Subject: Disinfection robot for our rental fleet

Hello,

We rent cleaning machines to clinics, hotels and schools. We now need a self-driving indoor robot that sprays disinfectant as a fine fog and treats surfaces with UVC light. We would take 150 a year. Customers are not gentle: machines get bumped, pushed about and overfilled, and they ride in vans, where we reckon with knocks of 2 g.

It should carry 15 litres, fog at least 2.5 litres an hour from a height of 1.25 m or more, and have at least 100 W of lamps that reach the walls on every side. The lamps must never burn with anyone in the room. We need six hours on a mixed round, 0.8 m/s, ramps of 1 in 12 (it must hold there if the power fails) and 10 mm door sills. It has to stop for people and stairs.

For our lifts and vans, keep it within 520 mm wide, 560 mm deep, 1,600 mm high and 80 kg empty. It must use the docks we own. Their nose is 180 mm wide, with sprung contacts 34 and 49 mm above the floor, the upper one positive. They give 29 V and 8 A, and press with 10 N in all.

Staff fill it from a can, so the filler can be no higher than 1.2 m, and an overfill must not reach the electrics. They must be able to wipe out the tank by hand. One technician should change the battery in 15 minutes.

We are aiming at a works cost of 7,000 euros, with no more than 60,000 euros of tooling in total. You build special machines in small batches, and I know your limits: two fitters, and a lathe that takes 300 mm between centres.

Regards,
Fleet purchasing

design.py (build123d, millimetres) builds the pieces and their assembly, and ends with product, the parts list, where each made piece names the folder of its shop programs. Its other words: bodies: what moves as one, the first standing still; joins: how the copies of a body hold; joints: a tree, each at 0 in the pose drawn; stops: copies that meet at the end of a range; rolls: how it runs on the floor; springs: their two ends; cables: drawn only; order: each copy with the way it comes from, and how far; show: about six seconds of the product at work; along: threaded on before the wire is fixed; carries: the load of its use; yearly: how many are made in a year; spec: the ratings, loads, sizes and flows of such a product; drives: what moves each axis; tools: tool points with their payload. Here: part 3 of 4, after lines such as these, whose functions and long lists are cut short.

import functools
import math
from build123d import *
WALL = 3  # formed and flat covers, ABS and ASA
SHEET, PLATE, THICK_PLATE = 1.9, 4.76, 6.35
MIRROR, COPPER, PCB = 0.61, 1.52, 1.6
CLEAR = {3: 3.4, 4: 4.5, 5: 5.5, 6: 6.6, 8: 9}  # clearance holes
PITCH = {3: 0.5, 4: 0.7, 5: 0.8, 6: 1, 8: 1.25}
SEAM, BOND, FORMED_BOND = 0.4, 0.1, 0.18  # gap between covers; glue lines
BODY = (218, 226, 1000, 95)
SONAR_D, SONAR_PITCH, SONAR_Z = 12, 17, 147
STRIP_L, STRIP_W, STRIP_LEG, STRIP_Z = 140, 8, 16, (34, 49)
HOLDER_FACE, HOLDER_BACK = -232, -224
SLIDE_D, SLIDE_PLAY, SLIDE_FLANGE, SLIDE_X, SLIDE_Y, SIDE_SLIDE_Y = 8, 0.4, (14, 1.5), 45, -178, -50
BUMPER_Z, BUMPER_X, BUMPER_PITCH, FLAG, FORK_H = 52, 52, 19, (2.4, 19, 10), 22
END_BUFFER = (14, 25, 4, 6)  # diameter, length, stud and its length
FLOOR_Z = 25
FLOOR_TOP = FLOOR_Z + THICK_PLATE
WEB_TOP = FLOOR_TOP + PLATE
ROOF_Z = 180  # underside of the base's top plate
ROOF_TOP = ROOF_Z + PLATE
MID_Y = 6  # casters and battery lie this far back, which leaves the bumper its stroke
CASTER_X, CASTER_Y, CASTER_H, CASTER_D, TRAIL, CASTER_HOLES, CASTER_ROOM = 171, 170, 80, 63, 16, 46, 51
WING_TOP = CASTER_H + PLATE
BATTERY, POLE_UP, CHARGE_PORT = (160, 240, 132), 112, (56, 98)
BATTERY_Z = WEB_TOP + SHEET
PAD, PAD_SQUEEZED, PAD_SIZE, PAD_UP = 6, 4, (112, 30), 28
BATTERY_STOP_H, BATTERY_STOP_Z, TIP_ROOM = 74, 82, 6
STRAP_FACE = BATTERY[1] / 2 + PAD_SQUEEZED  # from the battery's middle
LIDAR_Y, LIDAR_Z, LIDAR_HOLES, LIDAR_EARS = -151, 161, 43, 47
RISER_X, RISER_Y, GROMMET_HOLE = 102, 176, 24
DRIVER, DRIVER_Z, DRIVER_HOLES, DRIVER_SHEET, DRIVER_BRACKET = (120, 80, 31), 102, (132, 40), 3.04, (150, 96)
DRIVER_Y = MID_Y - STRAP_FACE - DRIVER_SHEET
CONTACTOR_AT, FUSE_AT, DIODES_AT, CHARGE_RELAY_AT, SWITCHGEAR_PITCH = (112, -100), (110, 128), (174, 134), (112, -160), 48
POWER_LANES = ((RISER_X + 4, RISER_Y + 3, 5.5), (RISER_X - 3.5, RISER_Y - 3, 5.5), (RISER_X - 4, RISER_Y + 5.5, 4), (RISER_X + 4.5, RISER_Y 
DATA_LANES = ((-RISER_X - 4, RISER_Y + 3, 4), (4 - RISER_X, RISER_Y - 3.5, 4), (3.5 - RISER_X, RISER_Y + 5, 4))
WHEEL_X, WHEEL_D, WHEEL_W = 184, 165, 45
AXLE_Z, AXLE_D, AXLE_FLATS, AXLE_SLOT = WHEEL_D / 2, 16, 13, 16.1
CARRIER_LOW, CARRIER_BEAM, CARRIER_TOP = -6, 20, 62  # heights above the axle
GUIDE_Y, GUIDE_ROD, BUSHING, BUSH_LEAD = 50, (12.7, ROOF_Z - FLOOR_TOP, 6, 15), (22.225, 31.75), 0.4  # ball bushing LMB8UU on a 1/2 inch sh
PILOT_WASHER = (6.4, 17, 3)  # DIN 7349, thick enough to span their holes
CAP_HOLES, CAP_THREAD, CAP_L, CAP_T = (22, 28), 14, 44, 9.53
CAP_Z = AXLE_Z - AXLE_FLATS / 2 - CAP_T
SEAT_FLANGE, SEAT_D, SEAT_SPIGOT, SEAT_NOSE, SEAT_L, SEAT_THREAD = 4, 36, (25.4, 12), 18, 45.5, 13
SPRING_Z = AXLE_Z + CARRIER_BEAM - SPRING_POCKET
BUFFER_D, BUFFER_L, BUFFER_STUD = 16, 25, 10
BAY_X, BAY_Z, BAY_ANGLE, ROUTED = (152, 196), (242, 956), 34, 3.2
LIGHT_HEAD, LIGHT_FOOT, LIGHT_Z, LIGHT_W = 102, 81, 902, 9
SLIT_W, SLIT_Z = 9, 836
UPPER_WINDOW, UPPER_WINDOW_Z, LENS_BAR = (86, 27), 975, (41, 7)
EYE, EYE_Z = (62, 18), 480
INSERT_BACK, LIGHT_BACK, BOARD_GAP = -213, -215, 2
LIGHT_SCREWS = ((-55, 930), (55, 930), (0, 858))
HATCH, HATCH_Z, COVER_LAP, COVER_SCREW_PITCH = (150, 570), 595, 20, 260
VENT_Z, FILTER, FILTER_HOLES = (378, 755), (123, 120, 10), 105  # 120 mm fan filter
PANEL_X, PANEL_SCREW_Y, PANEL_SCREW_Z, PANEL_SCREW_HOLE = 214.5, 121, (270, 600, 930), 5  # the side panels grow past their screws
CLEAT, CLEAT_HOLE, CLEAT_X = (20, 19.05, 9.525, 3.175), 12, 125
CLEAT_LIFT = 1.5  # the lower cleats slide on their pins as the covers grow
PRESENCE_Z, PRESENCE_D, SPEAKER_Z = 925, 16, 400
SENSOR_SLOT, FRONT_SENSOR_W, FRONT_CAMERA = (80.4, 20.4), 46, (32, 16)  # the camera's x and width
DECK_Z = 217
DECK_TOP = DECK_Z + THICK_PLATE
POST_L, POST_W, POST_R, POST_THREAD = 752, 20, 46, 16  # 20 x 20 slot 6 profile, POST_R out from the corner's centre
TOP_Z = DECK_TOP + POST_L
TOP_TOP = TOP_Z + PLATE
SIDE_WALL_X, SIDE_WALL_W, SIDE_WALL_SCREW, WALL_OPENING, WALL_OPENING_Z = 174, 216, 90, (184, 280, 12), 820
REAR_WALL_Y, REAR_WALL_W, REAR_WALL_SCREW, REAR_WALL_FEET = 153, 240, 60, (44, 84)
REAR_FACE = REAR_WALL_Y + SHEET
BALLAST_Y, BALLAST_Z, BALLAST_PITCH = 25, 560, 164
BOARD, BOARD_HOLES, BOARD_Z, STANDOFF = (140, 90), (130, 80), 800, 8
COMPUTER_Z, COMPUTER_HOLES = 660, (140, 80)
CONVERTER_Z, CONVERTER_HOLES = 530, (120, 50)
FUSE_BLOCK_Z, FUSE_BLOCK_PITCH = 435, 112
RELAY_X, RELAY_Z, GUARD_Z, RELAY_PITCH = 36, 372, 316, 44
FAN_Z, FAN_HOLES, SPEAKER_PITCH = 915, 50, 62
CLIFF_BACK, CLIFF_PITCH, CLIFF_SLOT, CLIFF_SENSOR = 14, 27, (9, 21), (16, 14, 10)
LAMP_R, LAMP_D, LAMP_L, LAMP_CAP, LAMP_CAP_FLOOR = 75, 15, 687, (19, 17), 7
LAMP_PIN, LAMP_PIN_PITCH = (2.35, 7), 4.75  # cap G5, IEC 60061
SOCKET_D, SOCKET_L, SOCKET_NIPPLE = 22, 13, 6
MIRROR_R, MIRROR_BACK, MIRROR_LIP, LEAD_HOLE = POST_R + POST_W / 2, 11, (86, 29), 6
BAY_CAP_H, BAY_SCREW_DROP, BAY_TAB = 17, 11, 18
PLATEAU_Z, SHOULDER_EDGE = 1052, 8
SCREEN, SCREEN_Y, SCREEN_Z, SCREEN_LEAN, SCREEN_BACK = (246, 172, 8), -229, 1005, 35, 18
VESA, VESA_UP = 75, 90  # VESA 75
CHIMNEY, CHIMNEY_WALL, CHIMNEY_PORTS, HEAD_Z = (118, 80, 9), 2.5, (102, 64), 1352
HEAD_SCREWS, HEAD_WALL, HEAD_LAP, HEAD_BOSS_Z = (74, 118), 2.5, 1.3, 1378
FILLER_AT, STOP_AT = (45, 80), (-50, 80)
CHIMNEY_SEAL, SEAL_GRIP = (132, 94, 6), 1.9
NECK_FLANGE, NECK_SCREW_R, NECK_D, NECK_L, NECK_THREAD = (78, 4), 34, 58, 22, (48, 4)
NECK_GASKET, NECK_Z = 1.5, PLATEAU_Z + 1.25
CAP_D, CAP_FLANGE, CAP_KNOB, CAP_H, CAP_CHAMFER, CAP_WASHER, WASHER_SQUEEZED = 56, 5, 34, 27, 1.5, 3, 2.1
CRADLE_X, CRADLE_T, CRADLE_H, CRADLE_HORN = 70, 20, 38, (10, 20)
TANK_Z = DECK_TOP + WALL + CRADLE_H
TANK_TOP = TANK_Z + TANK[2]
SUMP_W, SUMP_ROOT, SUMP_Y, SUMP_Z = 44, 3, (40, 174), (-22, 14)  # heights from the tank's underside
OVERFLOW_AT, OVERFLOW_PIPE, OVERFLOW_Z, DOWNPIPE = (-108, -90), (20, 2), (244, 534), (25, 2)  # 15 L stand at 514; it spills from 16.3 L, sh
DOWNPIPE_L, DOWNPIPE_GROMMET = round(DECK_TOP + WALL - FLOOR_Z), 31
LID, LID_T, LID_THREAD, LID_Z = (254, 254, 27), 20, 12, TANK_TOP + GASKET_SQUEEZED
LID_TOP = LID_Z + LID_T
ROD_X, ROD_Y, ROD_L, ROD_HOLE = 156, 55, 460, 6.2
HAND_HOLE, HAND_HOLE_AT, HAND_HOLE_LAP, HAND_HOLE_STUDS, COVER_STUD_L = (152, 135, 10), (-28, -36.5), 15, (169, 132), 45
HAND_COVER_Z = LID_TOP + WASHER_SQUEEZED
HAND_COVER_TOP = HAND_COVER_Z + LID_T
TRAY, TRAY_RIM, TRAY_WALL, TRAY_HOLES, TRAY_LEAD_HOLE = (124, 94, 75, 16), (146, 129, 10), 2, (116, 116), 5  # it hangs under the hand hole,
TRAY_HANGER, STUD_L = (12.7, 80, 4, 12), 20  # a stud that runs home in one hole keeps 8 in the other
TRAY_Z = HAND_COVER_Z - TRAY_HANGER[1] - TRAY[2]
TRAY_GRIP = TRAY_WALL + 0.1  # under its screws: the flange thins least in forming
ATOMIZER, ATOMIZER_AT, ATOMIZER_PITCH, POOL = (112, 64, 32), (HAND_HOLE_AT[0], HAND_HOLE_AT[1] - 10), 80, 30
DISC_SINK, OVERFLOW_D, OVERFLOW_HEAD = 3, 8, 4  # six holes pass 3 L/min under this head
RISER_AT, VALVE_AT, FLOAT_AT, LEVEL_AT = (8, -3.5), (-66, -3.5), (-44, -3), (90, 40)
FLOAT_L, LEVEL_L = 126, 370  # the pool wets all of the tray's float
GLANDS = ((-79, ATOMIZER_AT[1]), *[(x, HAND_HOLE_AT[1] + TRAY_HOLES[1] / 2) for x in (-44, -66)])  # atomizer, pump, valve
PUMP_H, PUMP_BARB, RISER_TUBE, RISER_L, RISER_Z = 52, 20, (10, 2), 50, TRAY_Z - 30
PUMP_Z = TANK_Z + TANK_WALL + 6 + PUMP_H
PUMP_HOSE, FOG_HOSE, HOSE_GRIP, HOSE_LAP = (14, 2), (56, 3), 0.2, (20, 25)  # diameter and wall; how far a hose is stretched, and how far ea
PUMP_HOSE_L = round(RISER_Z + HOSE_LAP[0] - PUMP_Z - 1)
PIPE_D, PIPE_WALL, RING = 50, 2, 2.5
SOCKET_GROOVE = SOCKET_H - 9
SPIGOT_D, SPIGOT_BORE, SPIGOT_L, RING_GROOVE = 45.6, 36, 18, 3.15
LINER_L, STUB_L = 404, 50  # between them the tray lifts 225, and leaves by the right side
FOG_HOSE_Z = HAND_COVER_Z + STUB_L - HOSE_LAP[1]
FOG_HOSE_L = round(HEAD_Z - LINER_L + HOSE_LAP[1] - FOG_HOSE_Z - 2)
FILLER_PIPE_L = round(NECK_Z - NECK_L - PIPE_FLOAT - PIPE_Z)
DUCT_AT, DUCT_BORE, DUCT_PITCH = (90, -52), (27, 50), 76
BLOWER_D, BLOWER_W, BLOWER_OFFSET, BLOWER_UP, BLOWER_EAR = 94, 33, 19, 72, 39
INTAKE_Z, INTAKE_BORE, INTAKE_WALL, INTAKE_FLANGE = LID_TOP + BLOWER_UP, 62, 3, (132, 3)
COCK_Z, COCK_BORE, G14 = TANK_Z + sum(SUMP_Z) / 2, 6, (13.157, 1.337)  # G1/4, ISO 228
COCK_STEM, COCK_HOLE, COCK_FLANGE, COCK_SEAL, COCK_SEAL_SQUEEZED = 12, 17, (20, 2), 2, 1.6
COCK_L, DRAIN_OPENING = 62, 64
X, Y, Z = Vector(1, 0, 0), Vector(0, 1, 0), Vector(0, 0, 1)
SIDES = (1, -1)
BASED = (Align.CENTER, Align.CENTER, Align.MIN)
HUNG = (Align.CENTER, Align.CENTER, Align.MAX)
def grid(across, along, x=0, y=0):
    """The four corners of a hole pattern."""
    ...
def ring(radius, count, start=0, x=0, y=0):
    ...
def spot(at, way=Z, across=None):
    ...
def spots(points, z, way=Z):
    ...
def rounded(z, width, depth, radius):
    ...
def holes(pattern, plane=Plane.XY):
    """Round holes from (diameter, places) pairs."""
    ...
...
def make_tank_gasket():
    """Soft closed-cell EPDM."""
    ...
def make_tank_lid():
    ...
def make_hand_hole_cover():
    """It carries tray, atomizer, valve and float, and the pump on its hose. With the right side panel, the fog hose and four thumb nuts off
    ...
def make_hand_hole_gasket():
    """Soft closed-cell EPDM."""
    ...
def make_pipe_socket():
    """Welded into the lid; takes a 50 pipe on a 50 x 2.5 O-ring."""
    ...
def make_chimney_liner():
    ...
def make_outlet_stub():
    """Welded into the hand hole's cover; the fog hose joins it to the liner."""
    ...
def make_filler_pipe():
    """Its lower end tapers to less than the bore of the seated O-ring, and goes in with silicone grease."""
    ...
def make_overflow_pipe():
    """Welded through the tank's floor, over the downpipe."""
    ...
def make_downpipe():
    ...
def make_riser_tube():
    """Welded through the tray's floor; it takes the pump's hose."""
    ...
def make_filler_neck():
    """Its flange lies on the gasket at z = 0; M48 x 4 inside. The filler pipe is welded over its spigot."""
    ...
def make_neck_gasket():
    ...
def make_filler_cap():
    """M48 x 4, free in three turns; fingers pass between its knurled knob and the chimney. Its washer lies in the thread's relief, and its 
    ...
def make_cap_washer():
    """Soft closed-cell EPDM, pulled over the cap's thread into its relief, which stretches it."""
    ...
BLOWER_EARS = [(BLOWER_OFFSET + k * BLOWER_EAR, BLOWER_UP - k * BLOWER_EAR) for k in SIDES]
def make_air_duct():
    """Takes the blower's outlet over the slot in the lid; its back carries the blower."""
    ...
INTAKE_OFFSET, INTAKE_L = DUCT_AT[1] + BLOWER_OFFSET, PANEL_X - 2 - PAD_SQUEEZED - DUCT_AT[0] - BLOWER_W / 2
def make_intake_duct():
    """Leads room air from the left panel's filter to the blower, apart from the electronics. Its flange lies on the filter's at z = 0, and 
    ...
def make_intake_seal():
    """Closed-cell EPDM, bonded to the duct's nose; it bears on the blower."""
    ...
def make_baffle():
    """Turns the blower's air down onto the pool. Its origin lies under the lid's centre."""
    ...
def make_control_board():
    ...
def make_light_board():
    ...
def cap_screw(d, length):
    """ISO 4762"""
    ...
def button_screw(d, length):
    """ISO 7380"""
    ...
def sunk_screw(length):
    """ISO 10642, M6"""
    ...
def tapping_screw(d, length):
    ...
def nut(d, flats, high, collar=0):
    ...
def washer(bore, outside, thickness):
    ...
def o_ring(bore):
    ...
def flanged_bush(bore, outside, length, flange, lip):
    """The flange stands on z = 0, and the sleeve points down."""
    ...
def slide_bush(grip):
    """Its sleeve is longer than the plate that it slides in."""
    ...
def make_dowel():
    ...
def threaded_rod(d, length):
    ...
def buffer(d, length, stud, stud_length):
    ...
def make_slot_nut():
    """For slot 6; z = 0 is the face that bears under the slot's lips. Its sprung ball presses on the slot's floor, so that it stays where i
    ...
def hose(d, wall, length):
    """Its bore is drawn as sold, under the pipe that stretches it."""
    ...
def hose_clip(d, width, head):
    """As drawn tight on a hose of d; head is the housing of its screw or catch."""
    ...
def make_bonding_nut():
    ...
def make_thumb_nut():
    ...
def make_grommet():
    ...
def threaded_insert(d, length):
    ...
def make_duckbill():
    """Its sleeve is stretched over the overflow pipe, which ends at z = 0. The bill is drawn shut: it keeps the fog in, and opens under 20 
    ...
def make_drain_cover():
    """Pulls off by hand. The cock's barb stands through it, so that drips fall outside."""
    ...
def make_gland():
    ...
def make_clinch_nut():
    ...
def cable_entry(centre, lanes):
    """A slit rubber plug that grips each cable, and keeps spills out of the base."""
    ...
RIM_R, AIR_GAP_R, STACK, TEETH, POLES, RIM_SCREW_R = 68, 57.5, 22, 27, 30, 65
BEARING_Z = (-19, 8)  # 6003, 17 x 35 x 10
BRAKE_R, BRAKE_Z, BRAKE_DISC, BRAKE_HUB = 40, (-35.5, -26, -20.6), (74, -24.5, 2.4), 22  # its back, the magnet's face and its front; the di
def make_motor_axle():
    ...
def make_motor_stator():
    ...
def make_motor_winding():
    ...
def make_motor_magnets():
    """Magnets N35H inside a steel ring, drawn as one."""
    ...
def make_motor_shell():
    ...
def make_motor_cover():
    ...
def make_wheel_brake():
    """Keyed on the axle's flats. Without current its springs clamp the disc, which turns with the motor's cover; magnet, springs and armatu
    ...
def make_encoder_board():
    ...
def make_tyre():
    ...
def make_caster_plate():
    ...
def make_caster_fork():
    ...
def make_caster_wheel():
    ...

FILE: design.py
# ---- Bought electrical and fluid units
def cased_unit(width, depth, height, screws, ribs=0, d=4):
    """A box on a flange 2 thick, with ribs on top."""
    across, along = (2 * max(abs(p[k]) for p in screws) + 2 * d + 1 for k in (0, 1))
    with BuildPart() as unit:
        extrude(rounded(0, width, depth, 3), amount=height - (4 if ribs else 0))
        extrude(rounded(0, across, along, 2), amount=2)
        if ribs:
            with GridLocations((width - 12) / (ribs - 1), 0, ribs, 1):
                Box(2, depth - 8, height, align=BASED)
        extrude(holes([(CLEAR[d], screws)]), amount=2, mode=Mode.SUBTRACT)
    return unit.part


def ears(pitch):
    return [(i * pitch / 2, 0) for i in SIDES]


def make_battery():
    with BuildPart() as pack:
        extrude(rounded(0, *BATTERY[:2], 6), amount=BATTERY[2])
        with Locations((0, BATTERY[1] / 2, POLE_UP)):
            Box(38, 24, 16)  # 50 A two-pole plug
        with Locations((CHARGE_PORT[0], BATTERY[1] / 2, CHARGE_PORT[1])):
            Box(16, 24, 10)  # charge plug
        with BuildSketch(Plane.XY.offset(70)):
            with Locations((0, BATTERY[1] / 2)):
                RectangleRounded(120, 68, 14)
                RectangleRounded(100, 50, 6, mode=Mode.SUBTRACT)
        extrude(amount=14)  # handle
    return pack.part


def make_lidar():
    with BuildPart() as lidar:
        extrude(rounded(0, 56, 56, 5), amount=30)
        add(turned([(0, 30), (25, 30), (25, 48), (22, 51), (0, 51)]))
        with Locations(*spots(grid(LIDAR_HOLES, LIDAR_HOLES), 0, -Z)):
            Hole(1.5, 7)
    return lidar.part


def make_sonar():
    with BuildPart() as sonar:
        extrude(holes([(SONAR_D - 2 * BOND, [(0, j * SONAR_PITCH / 2) for j in SIDES])]), amount=-WALL - 1)
        extrude(rounded(-WALL - 0.7, 18, 38, 3), amount=-11)
    return sonar.part


def make_bumper_switch():
    """A light barrier in a fork; a broken beam or lead stops the drives."""
    with BuildPart() as switch:
        extrude(rounded(0, BUMPER_PITCH + 7, 8, 2), amount=2)
        Box(12, 8, FORK_H, align=BASED)
        with Locations((0, 0, 2.5)):
            Box(5, 8, FORK_H, align=BASED, mode=Mode.SUBTRACT)
        extrude(holes([(CLEAR[3], ears(BUMPER_PITCH))]), amount=2, mode=Mode.SUBTRACT)
    return switch.part


def make_cliff_sensor():
    with BuildPart() as sensor:
        extrude(rounded(0, *CLIFF_SENSOR[:2], 2), amount=CLIFF_SENSOR[2])
        Cylinder(4 - BOND, 2, align=HUNG)  # the lens centres it
    return sensor.part


def panel_device(head, length):
    """M22 x 1 barrel; head is the outline in front of the panel."""
    return turned([(0, -length), (9.5, -length), (9.5, -12), (11, -12), (11, 0), *head])


def make_key_switch():
    with BuildPart() as switch:
        add(panel_device([(14, 0), (14, 2), (12, 4), (0, 4)], 34))
        with Locations((0, 0, 4)):
            Box(2, 9, 10, align=HUNG, mode=Mode.SUBTRACT)
    return switch.part


def make_charging_socket():
    return panel_device([(14, 0), (14, 3), (8, 3), (8, -9), (0, -9)], 26)


def make_stop_switch():
    return panel_device([(15, 0), (15, 8), (13, 10), (6.05, 10), (6.05, 3), (7.1, 3), (7.1, -4), (0, -4)], 44)


def make_stop_button():
    return turned([(0, 0), (7, 0), (7, 3), (6, 3), (6, 14), (20, 14), (20, 21), (17, 25), (10, 27), (0, 28)])


def make_presence_sensor():
    lens = PRESENCE_D / 2 - BOND
    return turned([(0, 0), (lens, 0), (lens, -WALL - BOND), (12, -WALL - BOND), (12, -15), (0, -15)])


def make_speaker():
    with BuildPart() as speaker:
        add(turned([(0, 0), (25, 0), (25, 26), (22, 26), (8, 18), (0, 20)]))
        extrude(rounded(0, SPEAKER_PITCH + 10, 14, 4), amount=2)
        extrude(holes([(CLEAR[4], ears(SPEAKER_PITCH))]), amount=2, mode=Mode.SUBTRACT)
    return speaker.part


def make_fan():
    with BuildPart() as fan:
        with BuildSketch():
            RectangleRounded(60, 60, 5)
            Circle(28.5, mode=Mode.SUBTRACT)
            Circle(13)
            with PolarLocations(20, 7):
                Rectangle(22, 1.5, rotation=25)
        extrude(amount=15)
        extrude(holes([(CLEAR[4], grid(FAN_HOLES, FAN_HOLES))]), amount=15, mode=Mode.SUBTRACT)
    return fan.part


def make_lamp():
    """The glass of a T5 tube."""
    r, length = LAMP_D / 2, LAMP_L - 2 * LAMP_CAP_FLOOR
    return turned([(0, 0), (r, 0), (r, length), (0, length)])


def make_lamp_cap():
    with BuildPart() as cap:
        Cylinder(LAMP_CAP[0] / 2, LAMP_CAP[1], align=BASED)
        with Locations((0, 0, LAMP_CAP[1])):
            Hole(LAMP_D / 2, LAMP_CAP[1] - LAMP_CAP_FLOOR)
        extrude(holes([(LAMP_PIN[0], [(0, j * LAMP_PIN_PITCH / 2) for j in SIDES])]), amount=-LAMP_PIN[1])
    return cap.part


def make_lamp_holder():
    """The pins enter by the slot from the open bay, and a quarter turn locks them between its contacts, which aren't drawn."""
    r = SOCKET_D / 2
    with BuildPart() as holder:
        add(turned([(0, -SOCKET_NIPPLE), (5, -SOCKET_NIPPLE), (5, 0), (r, 0), (r, SOCKET_L - 1.5), (r - 1.5, SOCKET_L), (0, SOCKET_L)]))
        with Locations((0, 0, SOCKET_L)):
            Hole((LAMP_PIN_PITCH + LAMP_PIN[0]) / 2 + 0.05, LAMP_PIN[1] + 0.5)
            Box(r, LAMP_PIN[0] + 0.45, LAMP_PIN[1] + 0.5, align=(Align.MIN, Align.CENTER, Align.MAX), mode=Mode.SUBTRACT)
    return holder.part


SCREEN_AREA = (217, 136, 1.5)  # 10.1 inch

def make_screen():
    width, height, edge = SCREEN
    with BuildPart() as screen:
        extrude(Pos(0, height / 2) * rounded(0, width, height, 11), amount=-edge)
        fillet(screen.edges().group_by(Axis.Z)[0], 3)
        extrude(Pos(0, VESA_UP + 8) * rounded(-edge, width - 18, 112, 12), amount=edge - SCREEN_BACK)
        extrude(Pos(0, height / 2) * rounded(0, *(size + 2.2 for size in SCREEN_AREA)), amount=-2, mode=Mode.SUBTRACT)
        with Locations(*spots(grid(VESA, VESA, 0, VESA_UP), -SCREEN_BACK, -Z)):
            Hole(2, 8)
    return screen.part


def make_screen_glass():
    with BuildPart() as glass:
        extrude(rounded(0, *SCREEN_AREA), amount=-2)
    return glass.part


def make_front_presence_sensor():
    """Its lens is the pale bar in the upper window."""
    with BuildPart() as sensor:
        Box(FRONT_SENSOR_W, SENSOR_SLOT[1] - 2 * BOND, 15, align=HUNG)
        extrude(Pos(0, 3) * rounded(0, *LENS_BAR, 2), amount=WALL)
    return sensor.part


def make_front_camera():
    """It looks through the upper window."""
    with BuildPart() as camera:
        Box(FRONT_CAMERA[1], SENSOR_SLOT[1] - 2 * BOND, 15, align=HUNG)
        Hole(4, 1.5)
    return camera.part


def make_depth_camera():
    with BuildPart() as camera:
        add(cased_unit(66, 20, 18, ears(78), d=3))
        with Locations(*spots([(-20, 0), (6, 0), (20, 0)], 0, -Z)):
            Hole(4, 1.5)
    return camera.part


def make_atomizer():
    """Six glazed discs of 20 in a stainless case; two sockets underneath sit over pegs."""
    with BuildPart() as atomizer:
        extrude(rounded(0, *ATOMIZER[:2], 8), amount=ATOMIZER[2])
        with Locations((0, 0, ATOMIZER[2])), GridLocations(34, 30, 3, 2):
            CounterSinkHole(10, 12, DISC_SINK)
        with Locations(*spots(ears(ATOMIZER_PITCH), 0, -Z)):
            Hole(4.3, 11)
    return atomizer.part


def make_pump():
    """Its origin is the root of the outlet. Liquid enters by the strainer slots at the foot."""
    with BuildPart() as pump:
        add(turned([(0, -PUMP_H), (21, -PUMP_H), (21, -5), (16, 0), (5, 0), (5, PUMP_BARB), (3, PUMP_BARB), (3, 12 - PUMP_H), (15, 12 - PUMP_H), (15, 3 - PUMP_H), (0, 3 - PUMP_H)]))
        with Locations((0, 0, 7.5 - PUMP_H)), PolarLocations(18, 12):
            Box(9, 3, 7, mode=Mode.SUBTRACT)
    return pump.part


def make_tray_valve():
    with BuildPart() as valve:
        add(turned([(2.5, 8), (5, 8), (5, 0), (11, 0), (11, -22), (5, -22), (5, -32), (2.5, -32)]))
        with Locations(spot((0, -8, -12), -Y)):
            Cylinder(9, 26, align=BASED)  # potted coil
    return valve.part


def float_switch(length, float_d):
    r = float_d / 2
    return turned([(0, LID_T + 2), (5, LID_T + 2), (5, 0), (8, 0), (8, -4), (4, -4), (4, 28 - length), (r, 28 - length), (r, 6 - length), (4, 6 - length), (4, -length), (0, -length)])


def make_blower():
    """Drawn in the frame of its duct: it draws from +x and blows down."""
    centre = spot((0, BLOWER_OFFSET, BLOWER_UP), X)
    with BuildPart() as blower:
        for wall, mode in ((0, Mode.ADD), (2, Mode.SUBTRACT)):
            with Locations(centre):
                Cylinder(BLOWER_D / 2 - wall, BLOWER_W - 2 * wall, mode=mode)
            with Locations((0, 0, 6)):
                Box(BLOWER_W - 2 * wall, DUCT_BORE[1] + 6 - 2 * wall, BLOWER_UP - 6, align=BASED, mode=mode)
        with Locations(centre):
            Cylinder(31, BLOWER_W, align=BASED, mode=Mode.SUBTRACT)
            with Locations((0, 0, 1 - BLOWER_W / 2)):
                Cylinder(16, 18, align=BASED)
                with PolarLocations(35, 16):
                    Box(9, 1.2, 26, align=BASED)
        with BuildSketch(Plane.YZ.offset(-BLOWER_W / 2)):
            with Locations((BLOWER_OFFSET, BLOWER_UP)):
                SlotCenterToCenter(2 * math.sqrt(2) * BLOWER_EAR, 11, rotation=-45)
            with Locations(*BLOWER_EARS):
                Circle(1.7, mode=Mode.SUBTRACT)
        extrude(amount=2)
    return blower.part


def make_air_filter():
    """Frame and snap-on guard; the mat between them is left out."""
    side, d, high = FILTER
    with BuildPart() as frame:
        extrude(rounded(0, side, side, 6), amount=2)
        Cylinder(d / 2, high, align=BASED)
        Cylinder(d / 2 - 3, high - 2, align=BASED, mode=Mode.SUBTRACT)
        with GridLocations(11, 0, 7, 1):
            Box(8, 80, high, align=BASED, mode=Mode.SUBTRACT)
        extrude(holes([(CLEAR[4], grid(FILTER_HOLES, FILTER_HOLES))]), amount=2, mode=Mode.SUBTRACT)
    return frame.part


def make_drain_cock():
    """G1/4 stem, barb for an 8 hose; y is up."""
    with BuildPart() as cock:
        add(turned([(0, -COCK_STEM), (G14[0] / 2, -COCK_STEM), (G14[0] / 2, 0), (10, 0), (10, 42), (5, 42), (4.5, COCK_L), (0, COCK_L)]))
        with Locations(spot((0, 0, 31), Y)):
            Cylinder(9, 14, align=BASED)
            Cylinder(6.05, 14, align=BASED, mode=Mode.SUBTRACT)
            Cylinder(6.05, 7, align=HUNG, mode=Mode.SUBTRACT)
            with Locations((0, 0, 10)):
                Cylinder(7.4, 2.1, mode=Mode.SUBTRACT)
        Hole(COCK_BORE / 2)
    return cock.part


def make_drain_handle():
    """Drawn shut, with its bore across the cock's. A collar keeps the stem in."""
    with BuildPart() as handle:
        add(turned([(0, -7), (6, -7), (6, 9), (7.3, 9), (7.3, 11), (6, 11), (6, 14.1), (0, 14.1)]))
        extrude(rounded(14.1, 40, 12.4, 5), amount=7)
        with Locations(spot((0, 0, 0), X)):
            Hole(COCK_BORE / 2)
    return handle.part


# ---- Assembly
def placed(piece, places):
    return [place * piece for place in places]


def each(frames, places):
    return [frame * place for frame in frames for place in places]


def on_wall(points, y):
    """Frames on an upright wall's outer face, from (across, height); z points out and y up."""
    return [spot((x, y, z), Y, -X) for x, z in points]


def on_bracket(points, out=0):
    """Frames on the front of the driver bracket, from (across, height)."""
    return [spot((x, DRIVER_Y - out, z), -Y, X) for x, z in points]


WHEELS = [spot((i * WHEEL_X, 0, AXLE_Z), X * i, Y * i) for i in SIDES]  # left (+x) first
CARRIERS = spots(SPRINGS, AXLE_Z)
BUSHING_Z = (CARRIER_LOW, CARRIER_TOP - BUSHING[1])
BRIDGES = [Pos(0, MID_Y + CASTER_Y), Location((0, MID_Y - CASTER_Y, 0), (0, 0, 180))]
BATTERY_PLACE = Pos(0, MID_Y, BATTERY_Z)
SLIDE_BUSHES = each(SIDE_SLIDES, [spot((0, 0, -WALL - SHEET - SLIDE_PLAY), -Z)]), spots(SLIDES, FLOOR_TOP - SLIDE_PLAY, -Z)
SIDE_WALLS = [Location((i * SIDE_WALL_X, 0, 0), (0, 0, -90 * i)) for i in SIDES]
REAR_WALL = Pos(0, REAR_WALL_Y)
BAY_ENDS = [Pos(0, 0, BAY_Z[0]), Location((0, 0, BAY_Z[1]), (180, 0, 0))]
REFLECTORS = [bay * Location((0, 0, sum(BAY_Z)), (180, 0, 0)) if i == j else bay for bay, (i, j, _) in zip(BAYS, BAY_WAYS)]  # wire holes toward the sides
BAY_SCREWS = [spot((0, 0, z), X, Y) for z in (BAY_Z[0] - BAY_SCREW_DROP, BAY_Z[1] + BAY_SCREW_DROP)]
SIDE_PANELS = [spot((i * PANEL_X, 0, 0), X * i, Y * i) for i in SIDES]
FRONT = lambda y, z: spot((0, y, z), -Y, X)
LIGHT_BOARD_Y = INSERT_BACK + BOARD_GAP + PCB
DUCT = Pos(*DUCT_AT, LID_TOP)
INTAKE = spot((PANEL_X - 2, 0, INTAKE_Z), -X, -Y)
DRAIN = spot((0, SUMP_Y[1] + COCK_FLANGE[1], COCK_Z), Y, -X)
HANDLE_AT = tuple((DRAIN * Pos(0, 0, COCK_SEAL_SQUEEZED + 31)).position)
NECK_TOP = NECK_Z + NECK_FLANGE[1]
LAMP_ENDS = [Pos(LAMP_R, 0, BAY_Z[0] + SOCKET_L), Location((LAMP_R, 0, BAY_Z[0] + SOCKET_L + LAMP_L), (180, 0, 0))]
SKIRT_BRACKETS = [Rot(0, 0, turn) for turn in (0, 180)]
BRACKET_NUTS = [nut for k, bracket in enumerate(SKIRT_BRACKETS)
                for nut in each([bracket], spots(BRACKET_SCREWS[::2], ROOF_Z - SHEET, -Z)) + each(SKIRT_SCREWS[2 * k:2 * k + 2], [spot((0, 0, -WALL - SHEET), -Z)])]
BRACKET_NUTS += spots(LIDAR_BRACKET_SCREWS, ROOF_Z - SHEET, -Z)


def wall_nuts(points, feet):
    """Frames of a wall's clinch nuts: two under its upper flange, the rest on its inner face."""
    return spots([(i * feet, FOOT_HOLE) for i in SIDES], TOP_Z - SHEET, -Z) + [spot((x, 0, z), -Y) for x, z in points]


WALL_NUTS = each(SIDE_WALLS, wall_nuts(BALLAST_SCREWS + SPEAKER_SCREWS, SIDE_WALL_SCREW)) + each([REAR_WALL], wall_nuts(BOX_SCREWS + FAN_SCREWS, REAR_WALL_SCREW))

if __name__ == "__main__":
    assembly = Compound(children=[
        Pos(0, 0, FLOOR_Z) * make_floor_plate(),  # Floor plate-1
        *placed(make_caster_bridge(), BRIDGES),  # Caster bridge
        *placed(sunk_screw(10), spots(BRIDGE_SCREWS, WEB_TOP)),  # Bridge screw, thread lock
        *placed(make_caster_plate(), spots(CASTERS, 0)),  # Caster plate
        *placed(make_caster_fork(), spots(CASTERS, 0)),  # Caster fork
        *placed(make_caster_wheel(), [spot((x, y + TRAIL, CASTER_D / 2), X) for x, y in CASTERS]),  # Caster wheel
        *placed(cap_screw(6, 16), each(BRIDGES, spots(CASTER_SCREWS, CASTER_H - 3, -Z))),  # Caster screw
        *placed(nut(6, 10, 5.2, 1.8), each(BRIDGES, spots(CASTER_SCREWS, WING_TOP))),  # Caster nut
        *placed(make_pillar(), spots(CASTERS, WING_TOP)),  # Pillar
        *placed(sunk_screw(16), spots(CASTERS, CASTER_H, -Z)),  # Pillar foot screw, thread lock
        *placed(cap_screw(6, 16), spots(CASTERS, ROOF_TOP)),  # Pillar screw, thread lock
        *placed(make_guide_rod(), spots(GUIDES, FLOOR_TOP)),  # Guide rod
        *placed(washer(*PILOT_WASHER), spots(GUIDES, FLOOR_Z, -Z)),  # Guide rod washer
        *placed(button_screw(6, 16), spots(GUIDES, FLOOR_Z - PILOT_WASHER[2], -Z) + spots(GUIDES, ROOF_TOP)),  # Guide rod screw, thread lock
        *placed(make_wheel_carrier(), CARRIERS),  # Wheel carrier
        *placed(washer(GUIDE_ROD[0] + 0.04, BUSHING[0] - 0.04, BUSHING[1]), each(CARRIERS, [Pos(0, j * GUIDE_Y, z) for z in BUSHING_Z for j in SIDES])),  # Ball bushing
        *placed(make_axle_cap(), spots(SPRINGS, CAP_Z)),  # Axle cap
        *placed(cap_screw(6, 20), each(spots(SPRINGS, CAP_Z), spots(grid(*CAP_HOLES), 0, -Z))),  # Axle cap screw, thread lock
        *placed(make_spring(), spots(SPRINGS, SPRING_Z)),  # Suspension spring
        *placed(make_spring_seat(), spots(SPRINGS, ROOF_Z, -Z)),  # Spring seat
        *placed(cap_screw(5, 16), spots(SPRINGS, ROOF_TOP)),  # Seat screw
        *placed(buffer(BUFFER_D, BUFFER_L, 5, BUFFER_STUD), spots(SPRINGS, FLOOR_TOP) + spots(SPRINGS, ROOF_Z - SEAT_L, -Z)),  # Rubber buffer
        *placed(make_motor_axle(), WHEELS),  # Hub motor axle
        *placed(make_motor_stator(), WHEELS),  # Hub motor stator
        *placed(make_motor_winding(), WHEELS),  # Hub motor winding
        *placed(make_encoder_board(), WHEELS),  # Wheel encoder board
        *placed(washer(17, 22.8, 10), each(WHEELS, [Pos(0, 0, z) for z in BEARING_Z])),  # Wheel bearing inner ring
        *placed(washer(22.9, 35, 10), each(WHEELS, [Pos(0, 0, z) for z in BEARING_Z])),  # Wheel bearing outer ring
        *placed(make_motor_magnets(), WHEELS),  # Hub motor rotor
        *placed(make_motor_shell(), WHEELS),  # Hub motor shell
        *placed(make_motor_cover(), WHEELS),  # Hub motor cover
        *placed(washer(45, 62, 1.5), each(WHEELS, [Pos(0, 0, -10.5)])),  # Wheel encoder disc
        *placed(washer(17, 30, 5), each(WHEELS, [Pos(0, 0, -25)])),  # Wheel lip seal
        *placed(make_wheel_brake(), WHEELS),  # Wheel brake
        *placed(washer(2 * BRAKE_HUB, *BRAKE_DISC[::2]), each(WHEELS, [Pos(0, 0, BRAKE_DISC[1])])),  # Wheel brake disc
        *placed(make_tyre(), WHEELS),  # Tyre
        *placed(button_screw(3, 8), each(WHEELS, spots(ring(RIM_SCREW_R, 6), -20, -Z))),  # Motor cover screw
        Pos(0, MID_Y, WEB_TOP) * make_battery_tray(),  # Battery tray-1
        BATTERY_PLACE * make_battery(),  # Battery-1
        BATTERY_PLACE * spot((0, STRAP_FACE, PAD_UP), -Y, X) * make_battery_pad(),  # Battery pad-1
        spot((0, MID_Y - STRAP_FACE, BATTERY_STOP_Z), Y, -X) * make_battery_stop(),  # Battery stop-1
        BATTERY_PLACE * make_battery_strap(),  # Battery strap-1
        BATTERY_PLACE * make_driver_bracket(),  # Driver bracket-1
        *placed(cap_screw(5, 10), spots(STRAP_SCREWS[:2], BATTERY_Z + SHEET) + spots(STRAP_SCREWS[2:], BATTERY_Z + DRIVER_SHEET)),  # Strap screw, thread lock
        on_bracket([(0, DRIVER_Z)])[0] * cased_unit(*DRIVER, grid(*DRIVER_HOLES), 13),  # Wheel driver-1
        spot((*CONTACTOR_AT, ROOF_Z), -Z, Y) * cased_unit(36, 44, 58, ears(SWITCHGEAR_PITCH)),  # Contactor-1
        spot((*FUSE_AT, ROOF_Z), -Z, Y) * cased_unit(36, 30, 24, ears(SWITCHGEAR_PITCH)),  # Main fuse-1
        spot((*DIODES_AT, ROOF_Z), -Z, Y) * cased_unit(36, 25, 18, ears(SWITCHGEAR_PITCH)),  # Charge diodes-1
        *placed(cased_unit(30, 30, 32, ears(RELAY_PITCH)), [spot((*CHARGE_RELAY_AT, ROOF_Z), -Z, Y), *on_wall(RELAYS, REAR_FACE)]),  # Power relay
        *placed(button_screw(4, 6), on_bracket(DRIVER_SCREWS, 2) + spots(SWITCHGEAR_SCREWS, ROOF_Z - 2, -Z)),  # Switchgear screw
        *placed(button_screw(4, 6), spots(CHARGE_RELAY_SCREWS, ROOF_Z - 2, -Z)),  # Relay screw
        *placed(make_cliff_mount(), CLIFFS),  # Cliff mount
        *placed(make_cliff_sensor(), each(CLIFFS, [CLIFF_EYE])),  # Cliff sensor
        *placed(button_screw(3, 8), spots(CLIFF_SCREWS, DECK_TOP + 3)),  # Cliff sensor screw
        Location() * make_contact_holder(),  # Contact holder-1
        *placed(make_charging_strip(), [FRONT(HOLDER_FACE, z) for z in STRIP_Z]),  # Charging strip
        *placed(threaded_insert(4, 8), spots(SLIDES, WEB_TOP, -Z)),  # Holder insert
        *placed(slide_bush(PLATE), SLIDE_BUSHES[1]),  # Holder bush
        *placed(button_screw(4, 12), each(SLIDE_BUSHES[1], [Pos(0, 0, SLIDE_FLANGE[1])])),  # Holder screw
        *placed(slide_bush(SHEET), SLIDE_BUSHES[0]),  # Slide bush
        *placed(button_screw(4, 16), SIDE_SLIDES),  # Slide screw
        *placed(nut(4, 7, 3.2, 1.8), each(SLIDE_BUSHES[0], [Pos(0, 0, SLIDE_FLANGE[1])])),  # Slide nut
        *placed(make_bumper_spring(), on_bracket(RETURNS)),  # Bumper spring
        *placed(cap_screw(4, 5), on_bracket(RETURNS)),  # Spring peg, thread lock
        on_bracket([(0, BUMPER_Z)])[0] * buffer(*END_BUFFER),  # Bumper buffer-1
        *placed(make_bumper_switch(), on_bracket([(i * BUMPER_X, BUMPER_Z) for i in SIDES])),  # Bumper switch
        *placed(button_screw(3, 6), on_bracket(BUMPER_SCREWS, 2)),  # Bumper switch screw
        Pos(0, 0, ROOF_Z) * make_base_top_plate(),  # Base top plate-1
        Pos(0, LIDAR_Y, LIDAR_Z) * make_lidar_bracket(),  # Lidar bracket-1
        Pos(0, LIDAR_Y, LIDAR_Z) * make_lidar(),  # Lidar-1
        *placed(button_screw(3, 8), spots(grid(LIDAR_HOLES, LIDAR_HOLES, 0, LIDAR_Y), LIDAR_Z - SHEET, -Z)),  # Lidar screw
        *placed(make_skirt_bracket(), SKIRT_BRACKETS),  # Skirt bracket
        *placed(make_clinch_nut(), BRACKET_NUTS),  # Bracket nut
        *placed(button_screw(4, 12), spots(BRACKET_SCREWS + LIDAR_BRACKET_SCREWS, ROOF_TOP)),  # Bracket screw, thread lock
        *placed(make_gap_post(), spots(GAP_POSTS, ROOF_TOP)),  # Gap post
        *placed(cap_screw(8, 16), spots(GAP_POSTS, ROOF_Z, -Z) + spots(GAP_POSTS, DECK_TOP)),  # Gap post screw, thread lock
        Location() * make_lower_band(),  # Lower band-1
        Location() * make_rear_band(),  # Rear band-1
        Location() * make_front_skirt(),  # Front skirt-1
        Location() * make_rear_skirt(),  # Rear skirt-1
        *placed(button_screw(4, 8), SKIRT_SCREWS),  # Skirt screw
        *placed(make_sonar(), SONARS),  # Ultrasonic sensor
        KEY_PLACE * make_key_switch(),  # Key switch-1
        CHARGE_PLACE * make_charging_socket(),  # Charging socket-1
        *placed(nut(22, 26, 4), each([KEY_PLACE, CHARGE_PLACE], [Pos(0, 0, -WALL - 4.12)]) + [Pos(*STOP_AT, PLATEAU_Z - WALL - 4)]),  # Panel nut
        Pos(0, 0, DECK_Z) * make_body_deck(),  # Body deck-1
        *placed(make_dowel(), spots(CLEAT_PINS, DECK_Z)),  # Cover pin
        *placed(make_frame_post(), each(BAYS, [Pos(POST_R, 0, DECK_TOP)]) + spots(POSTS[4:], DECK_TOP)),  # Frame post
        *placed(cap_screw(5, 16), spots(POSTS, DECK_Z, -Z) + spots(POSTS, TOP_TOP)),  # Post screw, thread lock
        *placed(make_side_wall(), SIDE_WALLS),  # Side wall
        REAR_WALL * make_rear_wall(),  # Rear wall-1
        *placed(make_clinch_nut(), WALL_NUTS),  # Wall nut
        *placed(button_screw(4, 8), spots(WALL_SCREWS, DECK_TOP + SHEET)),  # Wall screw, thread lock
        *placed(button_screw(4, 12), spots(WALL_SCREWS, TOP_TOP)),  # Top plate screw, thread lock
        Pos(0, 0, TOP_Z) * make_top_plate(),  # Top plate-1
        *placed(flanged_bush(20, GROMMET_HOLE, 7, 27, 1.5), on_wall(WALL_GROMMETS, REAR_FACE) + spots([SCREEN_WIRE, STOP_AT], TOP_TOP)),  # Cable bushing
        *placed(cable_entry(RISERS[0], POWER_LANES), [Pos(*RISERS[0], z) for z in (DECK_TOP, ROOF_TOP)]),  # Power entry
        *placed(cable_entry(RISERS[1], DATA_LANES), [Pos(*RISERS[1], z) for z in (DECK_TOP, ROOF_TOP)]),  # Data entry
        Pos(*OVERFLOW_AT, ROOF_TOP) * flanged_bush(DOWNPIPE[0] - 1, DOWNPIPE_GROMMET, 7, 36, 3),  # Downpipe grommet-1
        *placed(cased_unit(150, 40, 28, ears(BALLAST_PITCH)), each(SIDE_WALLS, [spot((i * BALLAST_Y, SHEET, BALLAST_Z), Y, Z) for i in SIDES])),  # Lamp ballast
        *placed(make_speaker(), each(SIDE_WALLS, on_wall([(0, SPEAKER_Z)], SHEET))),  # Speaker
        *placed(button_screw(4, 8), each(SIDE_WALLS, on_wall(BALLAST_SCREWS + SPEAKER_SCREWS, SHEET + 2)) + on_wall(BOX_SCREWS, REAR_FACE + 2)),  # Equipment screw, thread lock
        spot((0, REAR_FACE, COMPUTER_Z), Y, -X) * cased_unit(128, 110, 42, grid(*COMPUTER_HOLES), 13),  # Navigation computer-1
        spot((0, REAR_FACE, CONVERTER_Z), Y, -X) * cased_unit(108, 74, 32, grid(*CONVERTER_HOLES), 11),  # Atomizer converter-1
        spot((0, REAR_FACE, FUSE_BLOCK_Z), Y, -X) * cased_unit(100, 50, 34, ears(FUSE_BLOCK_PITCH), 6),  # Fuse block-1
        spot((0, REAR_FACE, FAN_Z), Y, -X) * make_fan(),  # Cooling fan-1
        *placed(cap_screw(4, 20), on_wall(FAN_SCREWS, REAR_FACE + 15)),  # Fan screw
        *placed(washer(3, 4.2, STANDOFF), on_wall(BOARD_SCREWS, REAR_WALL_Y)),  # Board standoff
        spot((0, REAR_WALL_Y + STANDOFF, BOARD_Z), Y, -X) * make_control_board(),  # Control board-1
        *placed(button_screw(3, 6), on_wall(BOARD_SCREWS, REAR_WALL_Y + STANDOFF + PCB)),  # Board screw
        *placed(make_reflector(), REFLECTORS),  # Reflector
        *placed(make_grommet(), each(REFLECTORS, mirror_wire_holes())),  # Lead grommet
        *placed(make_bay_cap(), each(BAYS, BAY_ENDS)),  # Bay cap
        *placed(make_lamp_holder(), each(each(BAYS, BAY_ENDS), [Pos(LAMP_R, 0)])),  # Lamp holder
        *placed(nut(10, 14, 3), each(each(BAYS, BAY_ENDS), [Location((LAMP_R, 0, -SHEET - 3), (0, 0, 30))])),  # Nipple nut
        *placed(make_lamp(), each(BAYS, [LAMP_ENDS[0] * Pos(0, 0, LAMP_CAP_FLOOR)])),  # UVC tube
        *placed(make_lamp_cap(), each(BAYS, LAMP_ENDS)),  # UVC tube cap
        *placed(make_slot_nut(), each(each(BAYS, BAY_SCREWS), [Pos(0, 0, POST_R + 8.2)]) + each(SIDE_PANELS, spots(PANEL_SCREWS, 8.2 - POST_W / 2))),  # Slot nut
        *placed(button_screw(4, 8), each(each(BAYS, BAY_SCREWS), [Pos(0, 0, MIRROR_R + MIRROR + SHEET)])),  # Bay screw, thread lock
        Pos(0, 0, DECK_TOP) * make_spill_tray(),  # Spill tray-1
        Pos(*OVERFLOW_AT, DECK_TOP + WALL - DOWNPIPE_L) * make_downpipe(),  # Downpipe-1
        *placed(make_tank_cradle(), [spot((i * CRADLE_X - CRADLE_T / 2, 0, DECK_TOP + WALL), X, Y) for i in SIDES]),  # Tank cradle
        Pos(0, 0, TANK_Z) * make_tank(),  # Tank-1
        Pos(*OVERFLOW_AT, OVERFLOW_Z[0]) * make_overflow_pipe(),  # Overflow pipe-1
        Pos(*OVERFLOW_AT, OVERFLOW_Z[0]) * make_duckbill(),  # Overflow valve-1
        DRAIN * washer(13.2, 20, COCK_SEAL),  # Drain seal-1
        DRAIN * Pos(0, 0, COCK_SEAL_SQUEEZED) * make_drain_cock(),  # Drain cock-1
        DRAIN * Pos(0, 0, -COCK_FLANGE[1]) * flanged_bush(G14[0], COCK_HOLE, COCK_STEM - COCK_FLANGE[1], *COCK_FLANGE),  # Drain socket-1
        Pos(*HANDLE_AT) * make_drain_handle(),  # Drain handle-1
        Pos(0, 0, TANK_TOP) * make_tank_gasket(),  # Tank gasket-1
        Pos(0, 0, LID_Z) * make_tank_lid(),  # Tank lid-1
        *placed(threaded_rod(4, COVER_STUD_L), spots(COVER_STUDS, LID_TOP - LID_THREAD + 2 + COVER_STUD_L)),  # Cover stud
        Pos(0, 0, LID_TOP) * make_hand_hole_gasket(),  # Hand hole gasket-1

        Pos(0, 0, HAND_COVER_Z) * make_hand_hole_cover(),  # Hand hole cover-1
        Pos(0, 0, HAND_COVER_Z) * make_outlet_stub(),  # Outlet stub-1
        Pos(0, 0, FOG_HOSE_Z) * hose(*FOG_HOSE, FOG_HOSE_L),  # Fog hose-1
        *placed(hose_clip(FOG_HOSE[0], 9, (9, 22)), [Pos(0, 0, FOG_HOSE_Z + z) for z in (14, FOG_HOSE_L - 14)]),  # Fog hose clip
        *placed(make_thumb_nut(), spots(COVER_STUDS, HAND_COVER_TOP)),  # Cover nut
        *placed(threaded_rod(6, ROD_L), spots(RODS, DECK_Z + ROD_L)),  # Tie rod
        *placed(nut(6, 10, 5.2), spots(RODS, DECK_TOP)),  # Jam nut
        *placed(washer(6.4, 12, 1.6), spots(RODS, LID_TOP)),  # Tie rod washer
        *placed(nut(6, 10, 5.2, 1.8), spots(RODS, LID_TOP + 1.6)),  # Tie rod nut
        Pos(*FILLER_AT, LID_TOP) * make_pipe_socket(),  # Pipe socket-1
        Pos(*FILLER_AT, LID_TOP + SOCKET_GROOVE + RING_GROOVE / 2) * o_ring(PIPE_D),  # Socket O-ring-1
        *placed(make_tray_hanger(), spots(HANGERS, HAND_COVER_Z - TRAY_HANGER[1])),  # Tray hanger
        *placed(threaded_rod(4, STUD_L), spots(HANGERS, HAND_COVER_Z - STUD_L / 2, -Z)),  # Hanger stud
        Pos(*HAND_HOLE_AT, TRAY_Z) * make_atomizing_tray(),  # Atomizing tray-1
        *placed(button_screw(4, 12), spots(HANGERS, TRAY_Z + TRAY[2] - TRAY_GRIP, -Z)),  # Tray screw
        *placed(button_screw(4, 12), spots(ATOMIZER_SCREWS, TRAY_Z, -Z)),  # Atomizer screw
        *placed(nut(4, 7, 3.2, 1.8), spots(ATOMIZER_SCREWS, TRAY_Z + TRAY_WALL)),  # Atomizer nut
        Pos(*ATOMIZER_AT, TRAY_Z + TRAY_WALL) * make_atomizer(),  # Atomizer-1
        Pos(*RISER_AT, RISER_Z) * make_riser_tube(),  # Riser tube-1
        Pos(*RISER_AT, PUMP_Z) * make_pump(),  # Pump-1
        Pos(*RISER_AT, PUMP_Z + 1) * hose(*PUMP_HOSE, PUMP_HOSE_L),  # Pump hose-1
        *placed(hose_clip(PUMP_HOSE[0], 6, (4, 9)), [Pos(*RISER_AT, z + HOSE_LAP[0] / 2) for z in (PUMP_Z, RISER_Z)]),  # Pump hose clip
        Pos(*VALVE_AT, TRAY_Z) * make_tray_valve(),  # Tray valve-1
        Pos(*VALVE_AT, TRAY_Z + TRAY_WALL) * nut(10, 14, 4),  # Valve nut-1
        Pos(*FLOAT_AT, HAND_COVER_Z) * float_switch(FLOAT_L, 18),  # Tray float switch-1
        Pos(*LEVEL_AT, LID_Z) * float_switch(LEVEL_L, 26),  # Tank level sensor-1
        *placed(make_gland(), spots(GLANDS, HAND_COVER_TOP)),  # Cable gland
        Pos(0, 0, LID_Z) * make_baffle(),  # Baffle-1
        *placed(button_screw(4, 12), spots(BAFFLE_SCREWS, LID_Z - SHEET, -Z) + spots(DUCT_SCREWS, LID_TOP + 4)),  # Lid screw
        DUCT * make_air_duct(),  # Air duct-1
        DUCT * make_blower(),  # Blower-1
        *placed(tapping_screw(2.9, 9.5), [DUCT * spot((2 - BLOWER_W / 2, y, z), X) for y, z in BLOWER_EARS]),  # Blower screw
        Pos(0, 0, HEAD_Z - LINER_L) * make_chimney_liner(),  # Chimney liner-1
        Pos(*FILLER_AT, NECK_Z - NECK_L - FILLER_PIPE_L) * make_filler_pipe(),  # Filler pipe-1
        Location() * make_front_shell(),  # Front shell-1
        Location() * make_rear_shell(),  # Rear shell-1
        spot((0, COVER_Y, COCK_Z), Y) * make_drain_cover(),  # Drain cover-1
        *placed(make_side_panel(), SIDE_PANELS),  # Side panel
        *placed(button_screw(4, 8), each(SIDE_PANELS, spots(PANEL_SCREWS, WALL))),  # Side panel screw
        INTAKE * make_intake_duct(),  # Intake duct-1
        INTAKE * Pos(-INTAKE_OFFSET, 0, INTAKE_L) * make_intake_seal(),  # Intake seal-1
        *placed(button_screw(4, 16), each(SIDE_PANELS[:1], spots(INTAKE_SCREWS, WALL))),  # Intake screw
        *placed(make_cleat(), each(CLEATS, [Pos(0, 0, DECK_TOP + CLEAT_LIFT), Pos(0, 0, TOP_TOP)])),  # Cleat
        *placed(button_screw(4, 8), spots(CLEAT_PINS, TOP_TOP + CLEAT[3])),  # Cleat screw
        Location() * make_sensor_insert(),  # Sensor insert-1
        Location() * make_light_guide(),  # Light guide-1
        FRONT(WALL + 1 - BODY[1], UPPER_WINDOW_Z) * make_upper_window(),  # Upper window-1
        FRONT(WALL + 1 - BODY[1], UPPER_WINDOW_Z) * make_front_presence_sensor(),  # Front presence sensor-1
        FRONT(WALL + 1 - BODY[1], UPPER_WINDOW_Z) * Pos(FRONT_CAMERA[0], 0) * make_front_camera(),  # Front camera-1
        FRONT(WALL - BODY[1], (SLIT_Z + LIGHT_Z) / 2) * make_level_window(),  # Level window-1
        FRONT(LIGHT_BOARD_Y, LIGHT_Z) * make_light_board(),  # Light board-1
        *placed(washer(3.2, 6, BOARD_GAP), on_wall(LIGHT_SCREWS, INSERT_BACK)),  # Board spacer
        *placed(tapping_screw(2.9, 9.5), on_wall(LIGHT_SCREWS, LIGHT_BOARD_Y) + on_wall([(x, EYE_Z) for x, _ in ears(78)], 8 - BODY[1])),  # Sensor screw
        Location() * make_camera_mount(),  # Camera mount-1
        FRONT(WALL - COVER_Y, EYE_Z) * make_camera_window(),  # Camera window-1
        spot((0, 6 - BODY[1], EYE_Z), Y, -X) * make_depth_camera(),  # Depth camera-1
        *placed(make_presence_sensor(), each(SIDE_PANELS, [Pos(0, PRESENCE_Z, WALL)]) + on_wall([(0, PRESENCE_Z)], COVER_Y)),  # Presence sensor
        *placed(make_bonding_nut(), [spot((x, COVER_Y - WALL, z), -Y) for x, z in COVER_SCREWS]),  # Bonding nut
        spot((0, COVER_Y, HATCH_Z), Y, -X) * make_service_cover(),  # Service cover-1
        *placed(button_screw(4, 12), on_wall(COVER_SCREWS, COVER_Y + WALL)),  # Service cover screw
        *placed(make_air_filter(), [FRONT(COVER_Y, z) for z in VENT_Z] + each(SIDE_PANELS, spots([(0, INTAKE_Z)], 0, -Z))),  # Air filter
        *placed(button_screw(4, 12), on_wall(FILTER_SCREWS, COVER_Y + WALL) + each(SIDE_PANELS[1:], spots(INTAKE_SCREWS, WALL))),  # Filter screw
        *placed(nut(4, 7, 3.2, 1.8), [spot((x, COVER_Y - 2, z), -Y) for x, z in FILTER_SCREWS] + each(SIDE_PANELS[:1], spots(INTAKE_SCREWS, -2 - INTAKE_FLANGE[1], -Z)) + each(SIDE_PANELS[1:], spots(INTAKE_SCREWS, -2, -Z))),  # Filter nut
        *placed(make_shoulder_spacer(), spots(SPACERS, TOP_TOP)),  # Shoulder spacer
        *placed(button_screw(4, 12), spots(SPACERS, TOP_Z, -Z) + spots(SPACERS, PLATEAU_Z)),  # Spacer screw
        Location() * make_shoulder(),  # Shoulder-1
        Pos(0, 0, PLATEAU_Z - WALL - CHIMNEY_SEAL[2]) * make_chimney_seal(),  # Chimney seal-1
        POD_PLACE * make_screen_pod(),  # Screen pod-1
        *placed(tapping_screw(2.9, 9.5), spots(POD_SCREWS, PLATEAU_Z - WALL, -Z)),  # Pod screw
        SCREEN_PLACE * make_screen(),  # Touch screen-1
        SCREEN_PLACE * Pos(0, SCREEN[1] / 2) * make_screen_glass(),  # Screen glass-1
        *placed(button_screw(4, 8), each([POD_PLACE], spots(grid(VESA, VESA), -2.5, -Z))),  # Screen screw
        Pos(*STOP_AT, PLATEAU_Z) * make_stop_switch(),  # Emergency stop switch-1
        Pos(*STOP_AT, PLATEAU_Z) * make_stop_button(),  # Emergency stop button-1
        Pos(*FILLER_AT, PLATEAU_Z) * make_neck_gasket(),  # Neck gasket-1
        Pos(*FILLER_AT, NECK_Z) * make_filler_neck(),  # Filler neck-1
        *placed(button_screw(3, 16), spots(NECK_SCREWS, NECK_TOP)),  # Neck screw
        *placed(nut(3, 5.5, 2.4, 1.6), spots(NECK_SCREWS, PLATEAU_Z - WALL, -Z)),  # Neck nut
        Pos(*FILLER_AT, NECK_TOP) * make_cap_washer(),  # Cap washer-1
        Pos(*FILLER_AT, NECK_TOP + WASHER_SQUEEZED) * make_filler_cap(),  # Filler cap-1
        Pos(0, 0, TOP_TOP) * make_chimney(),  # Chimney-1
        *placed(cap_screw(5, 16), spots(grid(*CHIMNEY_PORTS), TOP_Z, -Z)),  # Chimney screw, thread lock
        *placed(washer(5.3, 10, 1), spots(grid(*CHIMNEY_PORTS), HEAD_Z + HEAD_WALL)),  # Sealing washer
        *placed(cap_screw(5, 16), spots(grid(*CHIMNEY_PORTS), HEAD_Z + HEAD_WALL + 1)),  # Bowl screw
        Pos(0, 0, HEAD_Z) * make_head_bowl(),  # Head bowl-1
        Pos(0, 0, HEAD_Z) * make_head_lid(),  # Head lid-1
        *placed(threaded_insert(3, 4), spots(grid(*HEAD_SCREWS), HEAD_BOSS_Z, -Z)),  # Threaded insert
        *placed(cap_screw(3, 8), spots(grid(*HEAD_SCREWS), HEAD_BOSS_Z - HEAD_WALL, -Z)),  # Head screw
    ])


# ---- The product
def made(name, material, finish, **more):
    return {name: {"folder": name.lower().replace(" ", "_"), "material": material, "finish": finish, **more}}


def bought(name, what, finish=None, grams=None, **more):
    return {name: {"bought": what, **({"finish": finish} if finish else {}), **({"grams": grams} if grams else {}), **more}}


def thread(d, at, way, length, male=False, pitch=None):
    return {"male": male, "d": d, "pitch": pitch or PITCH[d], "from": list(at), "to": list(Vector(at) + way * length)}


def copies(name, *numbers):
    """copies("Pin", 3) are the first three; copies("Pin", 4, 6) are the fourth to the sixth."""
    first, last = (1, *(numbers or (1,)))[-2:]
    return [f"{name}-{k}" for k in range(first, last + 1)]


def one(name, number=1):
    return [f"{name}-{number}"]


def put(names, way=Z, travel=60):
    return {"put": names, "from": [round(v, 5) for v in way], "travel": travel}


def group(name, first, *steps, way=Z, travel=200, path=None):
    """Built aside, then put in."""
    return [{"group": name, "steps": [{"put": first}, *steps]}, {"put": ["@" + name], "path": path} if path else put(["@" + name], way, travel)]


def outward(place):
    return Plane(place).z_dir


WHITE, SILVER, BLACK, ZINC, ALU = "#eeeeea paint", "#a9aaac paint", "black plastic", "zinc steel", "aluminium"
STEEL, GALVANISED, AL_PLATE, AL_BAR = "mild steel S235", "galvanised steel DX51D", "aluminium 5052-H32", "aluminium 6061-T6"
HUB_MOTOR = "6.5 inch hub motor 24 V 150 W, 5 N m rated, 12 N m peak, with soft rubber tyre 55 Shore A, Hall sensors, 1024 line encoder and spring-applied brake 4 N m"
PRESENCE = "passive infrared presence sensor 5 V, {} lens of 120 degrees, with a contact that opens on presence or failure"
CASTER = "swivel castor 63 mm, offset 16, polyurethane, ball race, 60 kg"
UVC_LAMP = "UVC lamp T5 687 mm 32 W, ozone-free quartz, G5 caps"
TOUCH_SCREEN = "10.1 inch touch screen computer with Wi-Fi, 24 V 12 W, VESA 75, IP65"
STOP = "emergency stop 22 mm, latching, two break contacts, IP65"
BALL_COCK = "ball valve G1/4, PP and FKM, with 8 mm hose barb"
M22 = [thread(22, (0, 0, 0), -Z, 12, True, 1)]
STEM = [thread(10, (0, 0, 0), Z, LID_T + 2, True, 1.5)]
SCREWS = {
    "ISO4762 M3x8": ["Head screw"], "ISO4762 M4x5": ["Spring peg, thread lock"], "ISO4762 M4x20": ["Fan screw"], f"ROD M4x{STUD_L}": ["Hanger stud"], f"ROD M4x{COVER_STUD_L}": ["Cover stud"],
    "ISO4762 M5x10": ["Strap screw, thread lock"], "ISO4762 M5x16": ["Seat screw", "Post screw, thread lock", "Chimney screw, thread lock", "Bowl screw"],
    "ISO4762 M6x16": ["Pillar screw, thread lock", "Caster screw"], "ISO4762 M6x20": ["Axle cap screw, thread lock"], "ISO4762 M8x16": ["Gap post screw, thread lock"],
    "ISO10642 M6x10": ["Bridge screw, thread lock"], "ISO10642 M6x16": ["Pillar foot screw, thread lock"],
    "ISO7380 M3x6": ["Bumper switch screw", "Board screw"], "ISO7380 M3x8": ["Motor cover screw", "Lidar screw", "Cliff sensor screw"], "ISO7380 M3x16": ["Neck screw"],
    "ISO7380 M4x6": ["Switchgear screw", "Relay screw"],
    "ISO7380 M4x8": ["Equipment screw, thread lock", "Skirt screw", "Wall screw, thread lock", "Side panel screw", "Screen screw", "Cleat screw", "Bay screw, thread lock"],
    "ISO7380 M4x12": ["Bracket screw, thread lock", "Top plate screw, thread lock", "Holder screw", "Atomizer screw", "Tray screw", "Lid screw", "Service cover screw", "Filter screw", "Spacer screw"],
    "ISO7380 M4x16": ["Slide screw", "Intake screw"], "ISO7380 M6x16": ["Guide rod screw, thread lock"],
    "TAPPING 2.9x9.5": ["Blower screw", "Sensor screw", "Pod screw"],
}
STAINLESS = {"material": "stainless steel 316", "finish": "stainless steel"}  # A4, for the screws that disinfectant or fog reaches
WETTED = ("Hanger stud", "Cover stud", "Tray screw", "Atomizer screw", "Lid screw", "Bowl screw", "Head screw", "Neck screw", "Spacer screw", "Skirt screw", "Slide screw", "Side panel screw",
          "Service cover screw", "Filter screw", "Intake screw")
PIECES = {
    **made("Floor plate", STEEL, ZINC), **made("Caster bridge", STEEL, ZINC), **made("Pillar", "free-cutting steel 11SMnPb30", ZINC),
    **made("Wheel carrier", AL_BAR, ALU), **made("Guide rod", "hardened shaft steel", "steel"), **made("Axle cap", STEEL, ZINC),
    **made("Suspension spring", "spring steel", "blackened steel"), **made("Spring seat", "acetal (POM)", BLACK), **made("Bumper spring", "stainless steel 304", "stainless steel"),
    **made("Battery tray", GALVANISED, ZINC), **made("Battery strap", GALVANISED, ZINC), **made("Battery pad", "foam", "black foam"), **made("Driver bracket", STEEL, ZINC),
    **made("Base top plate", STEEL, "black paint"), **made("Lidar bracket", GALVANISED, ZINC), **made("Skirt bracket", GALVANISED, ZINC),
    **made("Gap post", "free-cutting steel 11SMnPb30", "blackened steel"),
    **made("Lower band", "ABS", SILVER), **made("Rear band", "ABS", SILVER), **made("Front skirt", "ABS", WHITE), **made("Rear skirt", "ABS", WHITE),
    **made("Contact holder", "PETG", BLACK), **made("Charging strip", "copper", "nickel"),
    **made("Body deck", AL_PLATE, ALU, threads=[thread(d, (x, y, 0), Z, THICK_PLATE) for d, places in DECK_TAPS for x, y in places]), **made("Top plate", AL_PLATE, ALU), **made("Frame post", "aluminium 6063-T6", ALU),
    **made("Side wall", GALVANISED, ZINC), **made("Rear wall", GALVANISED, ZINC), **made("Cliff mount", "PETG", BLACK),
    **made("Reflector", "aluminium 1050-H14", "polished aluminium"), **made("Bay cap", AL_PLATE, WHITE),
    **made("Front shell", "ASA", WHITE), **made("Rear shell", "ASA", WHITE), **made("Side panel", "ASA", WHITE), **made("Service cover", "ASA", WHITE),
    **made("Cleat", "aluminium 6063-T6", ALU), **made("Sensor insert", "PETG", "#8d8d90 paint"), **made("Light guide", "PETG", "#19b9ff plastic"),
    **made("Upper window", "acrylic", "#0c0c0e plastic"), **made("Level window", "acrylic", "#26282b glass"), **made("Camera window", "acrylic", "#0c0c0e plastic"),
    **made("Camera mount", "ASA", BLACK), **made("Shoulder", "ABS", "#b4b5b3 paint"), **made("Shoulder spacer", AL_BAR, ALU), **made("Screen pod", "ASA", "#55565a plastic"),
    **made("Chimney", "aluminium 6063-T6", WHITE), **made("Head bowl", "PP", "#eeeeea plastic"), **made("Head lid", "PP", "#eeeeea plastic"),
    **made("Spill tray", "PP", "grey plastic"), **made("Tank", "HDPE", "#dfe3e0 plastic"), **made("Tank gasket", "foam", "black foam"), **made("Tank lid", "PP", "#c9c6b8 plastic"),
    **made("Pipe socket", "PP", "#c9c6b8 plastic"), **made("Tray hanger", "PP", "#c9c6b8 plastic"), **made("Atomizing tray", "PP", "#e6e6e0 plastic"), **made("Riser tube", "PP", "#e6e6e0 plastic"),
    **made("Baffle", "stainless steel 316", "stainless steel"), **made("Air duct", "PETG", "grey plastic"), **made("Intake duct", "PETG", "grey plastic"), **made("Intake seal", "foam", "black foam"),
    **made("Tank cradle", "PP", "#c9c6b8 plastic"), **made("Downpipe", "PP", "grey plastic"), **made("Overflow pipe", "HDPE", "#dfe3e0 plastic"),
    **made("Hand hole cover", "PP", "#c9c6b8 plastic"), **made("Hand hole gasket", "foam", "black foam"), **made("Chimney seal", "foam", "black foam"), **made("Neck gasket", "rubber EPDM", "black rubber"),
    **made("Chimney liner", "PP", "grey plastic"), **made("Filler pipe", "PP", "grey plastic"), **made("Outlet stub", "PP", "grey plastic"),
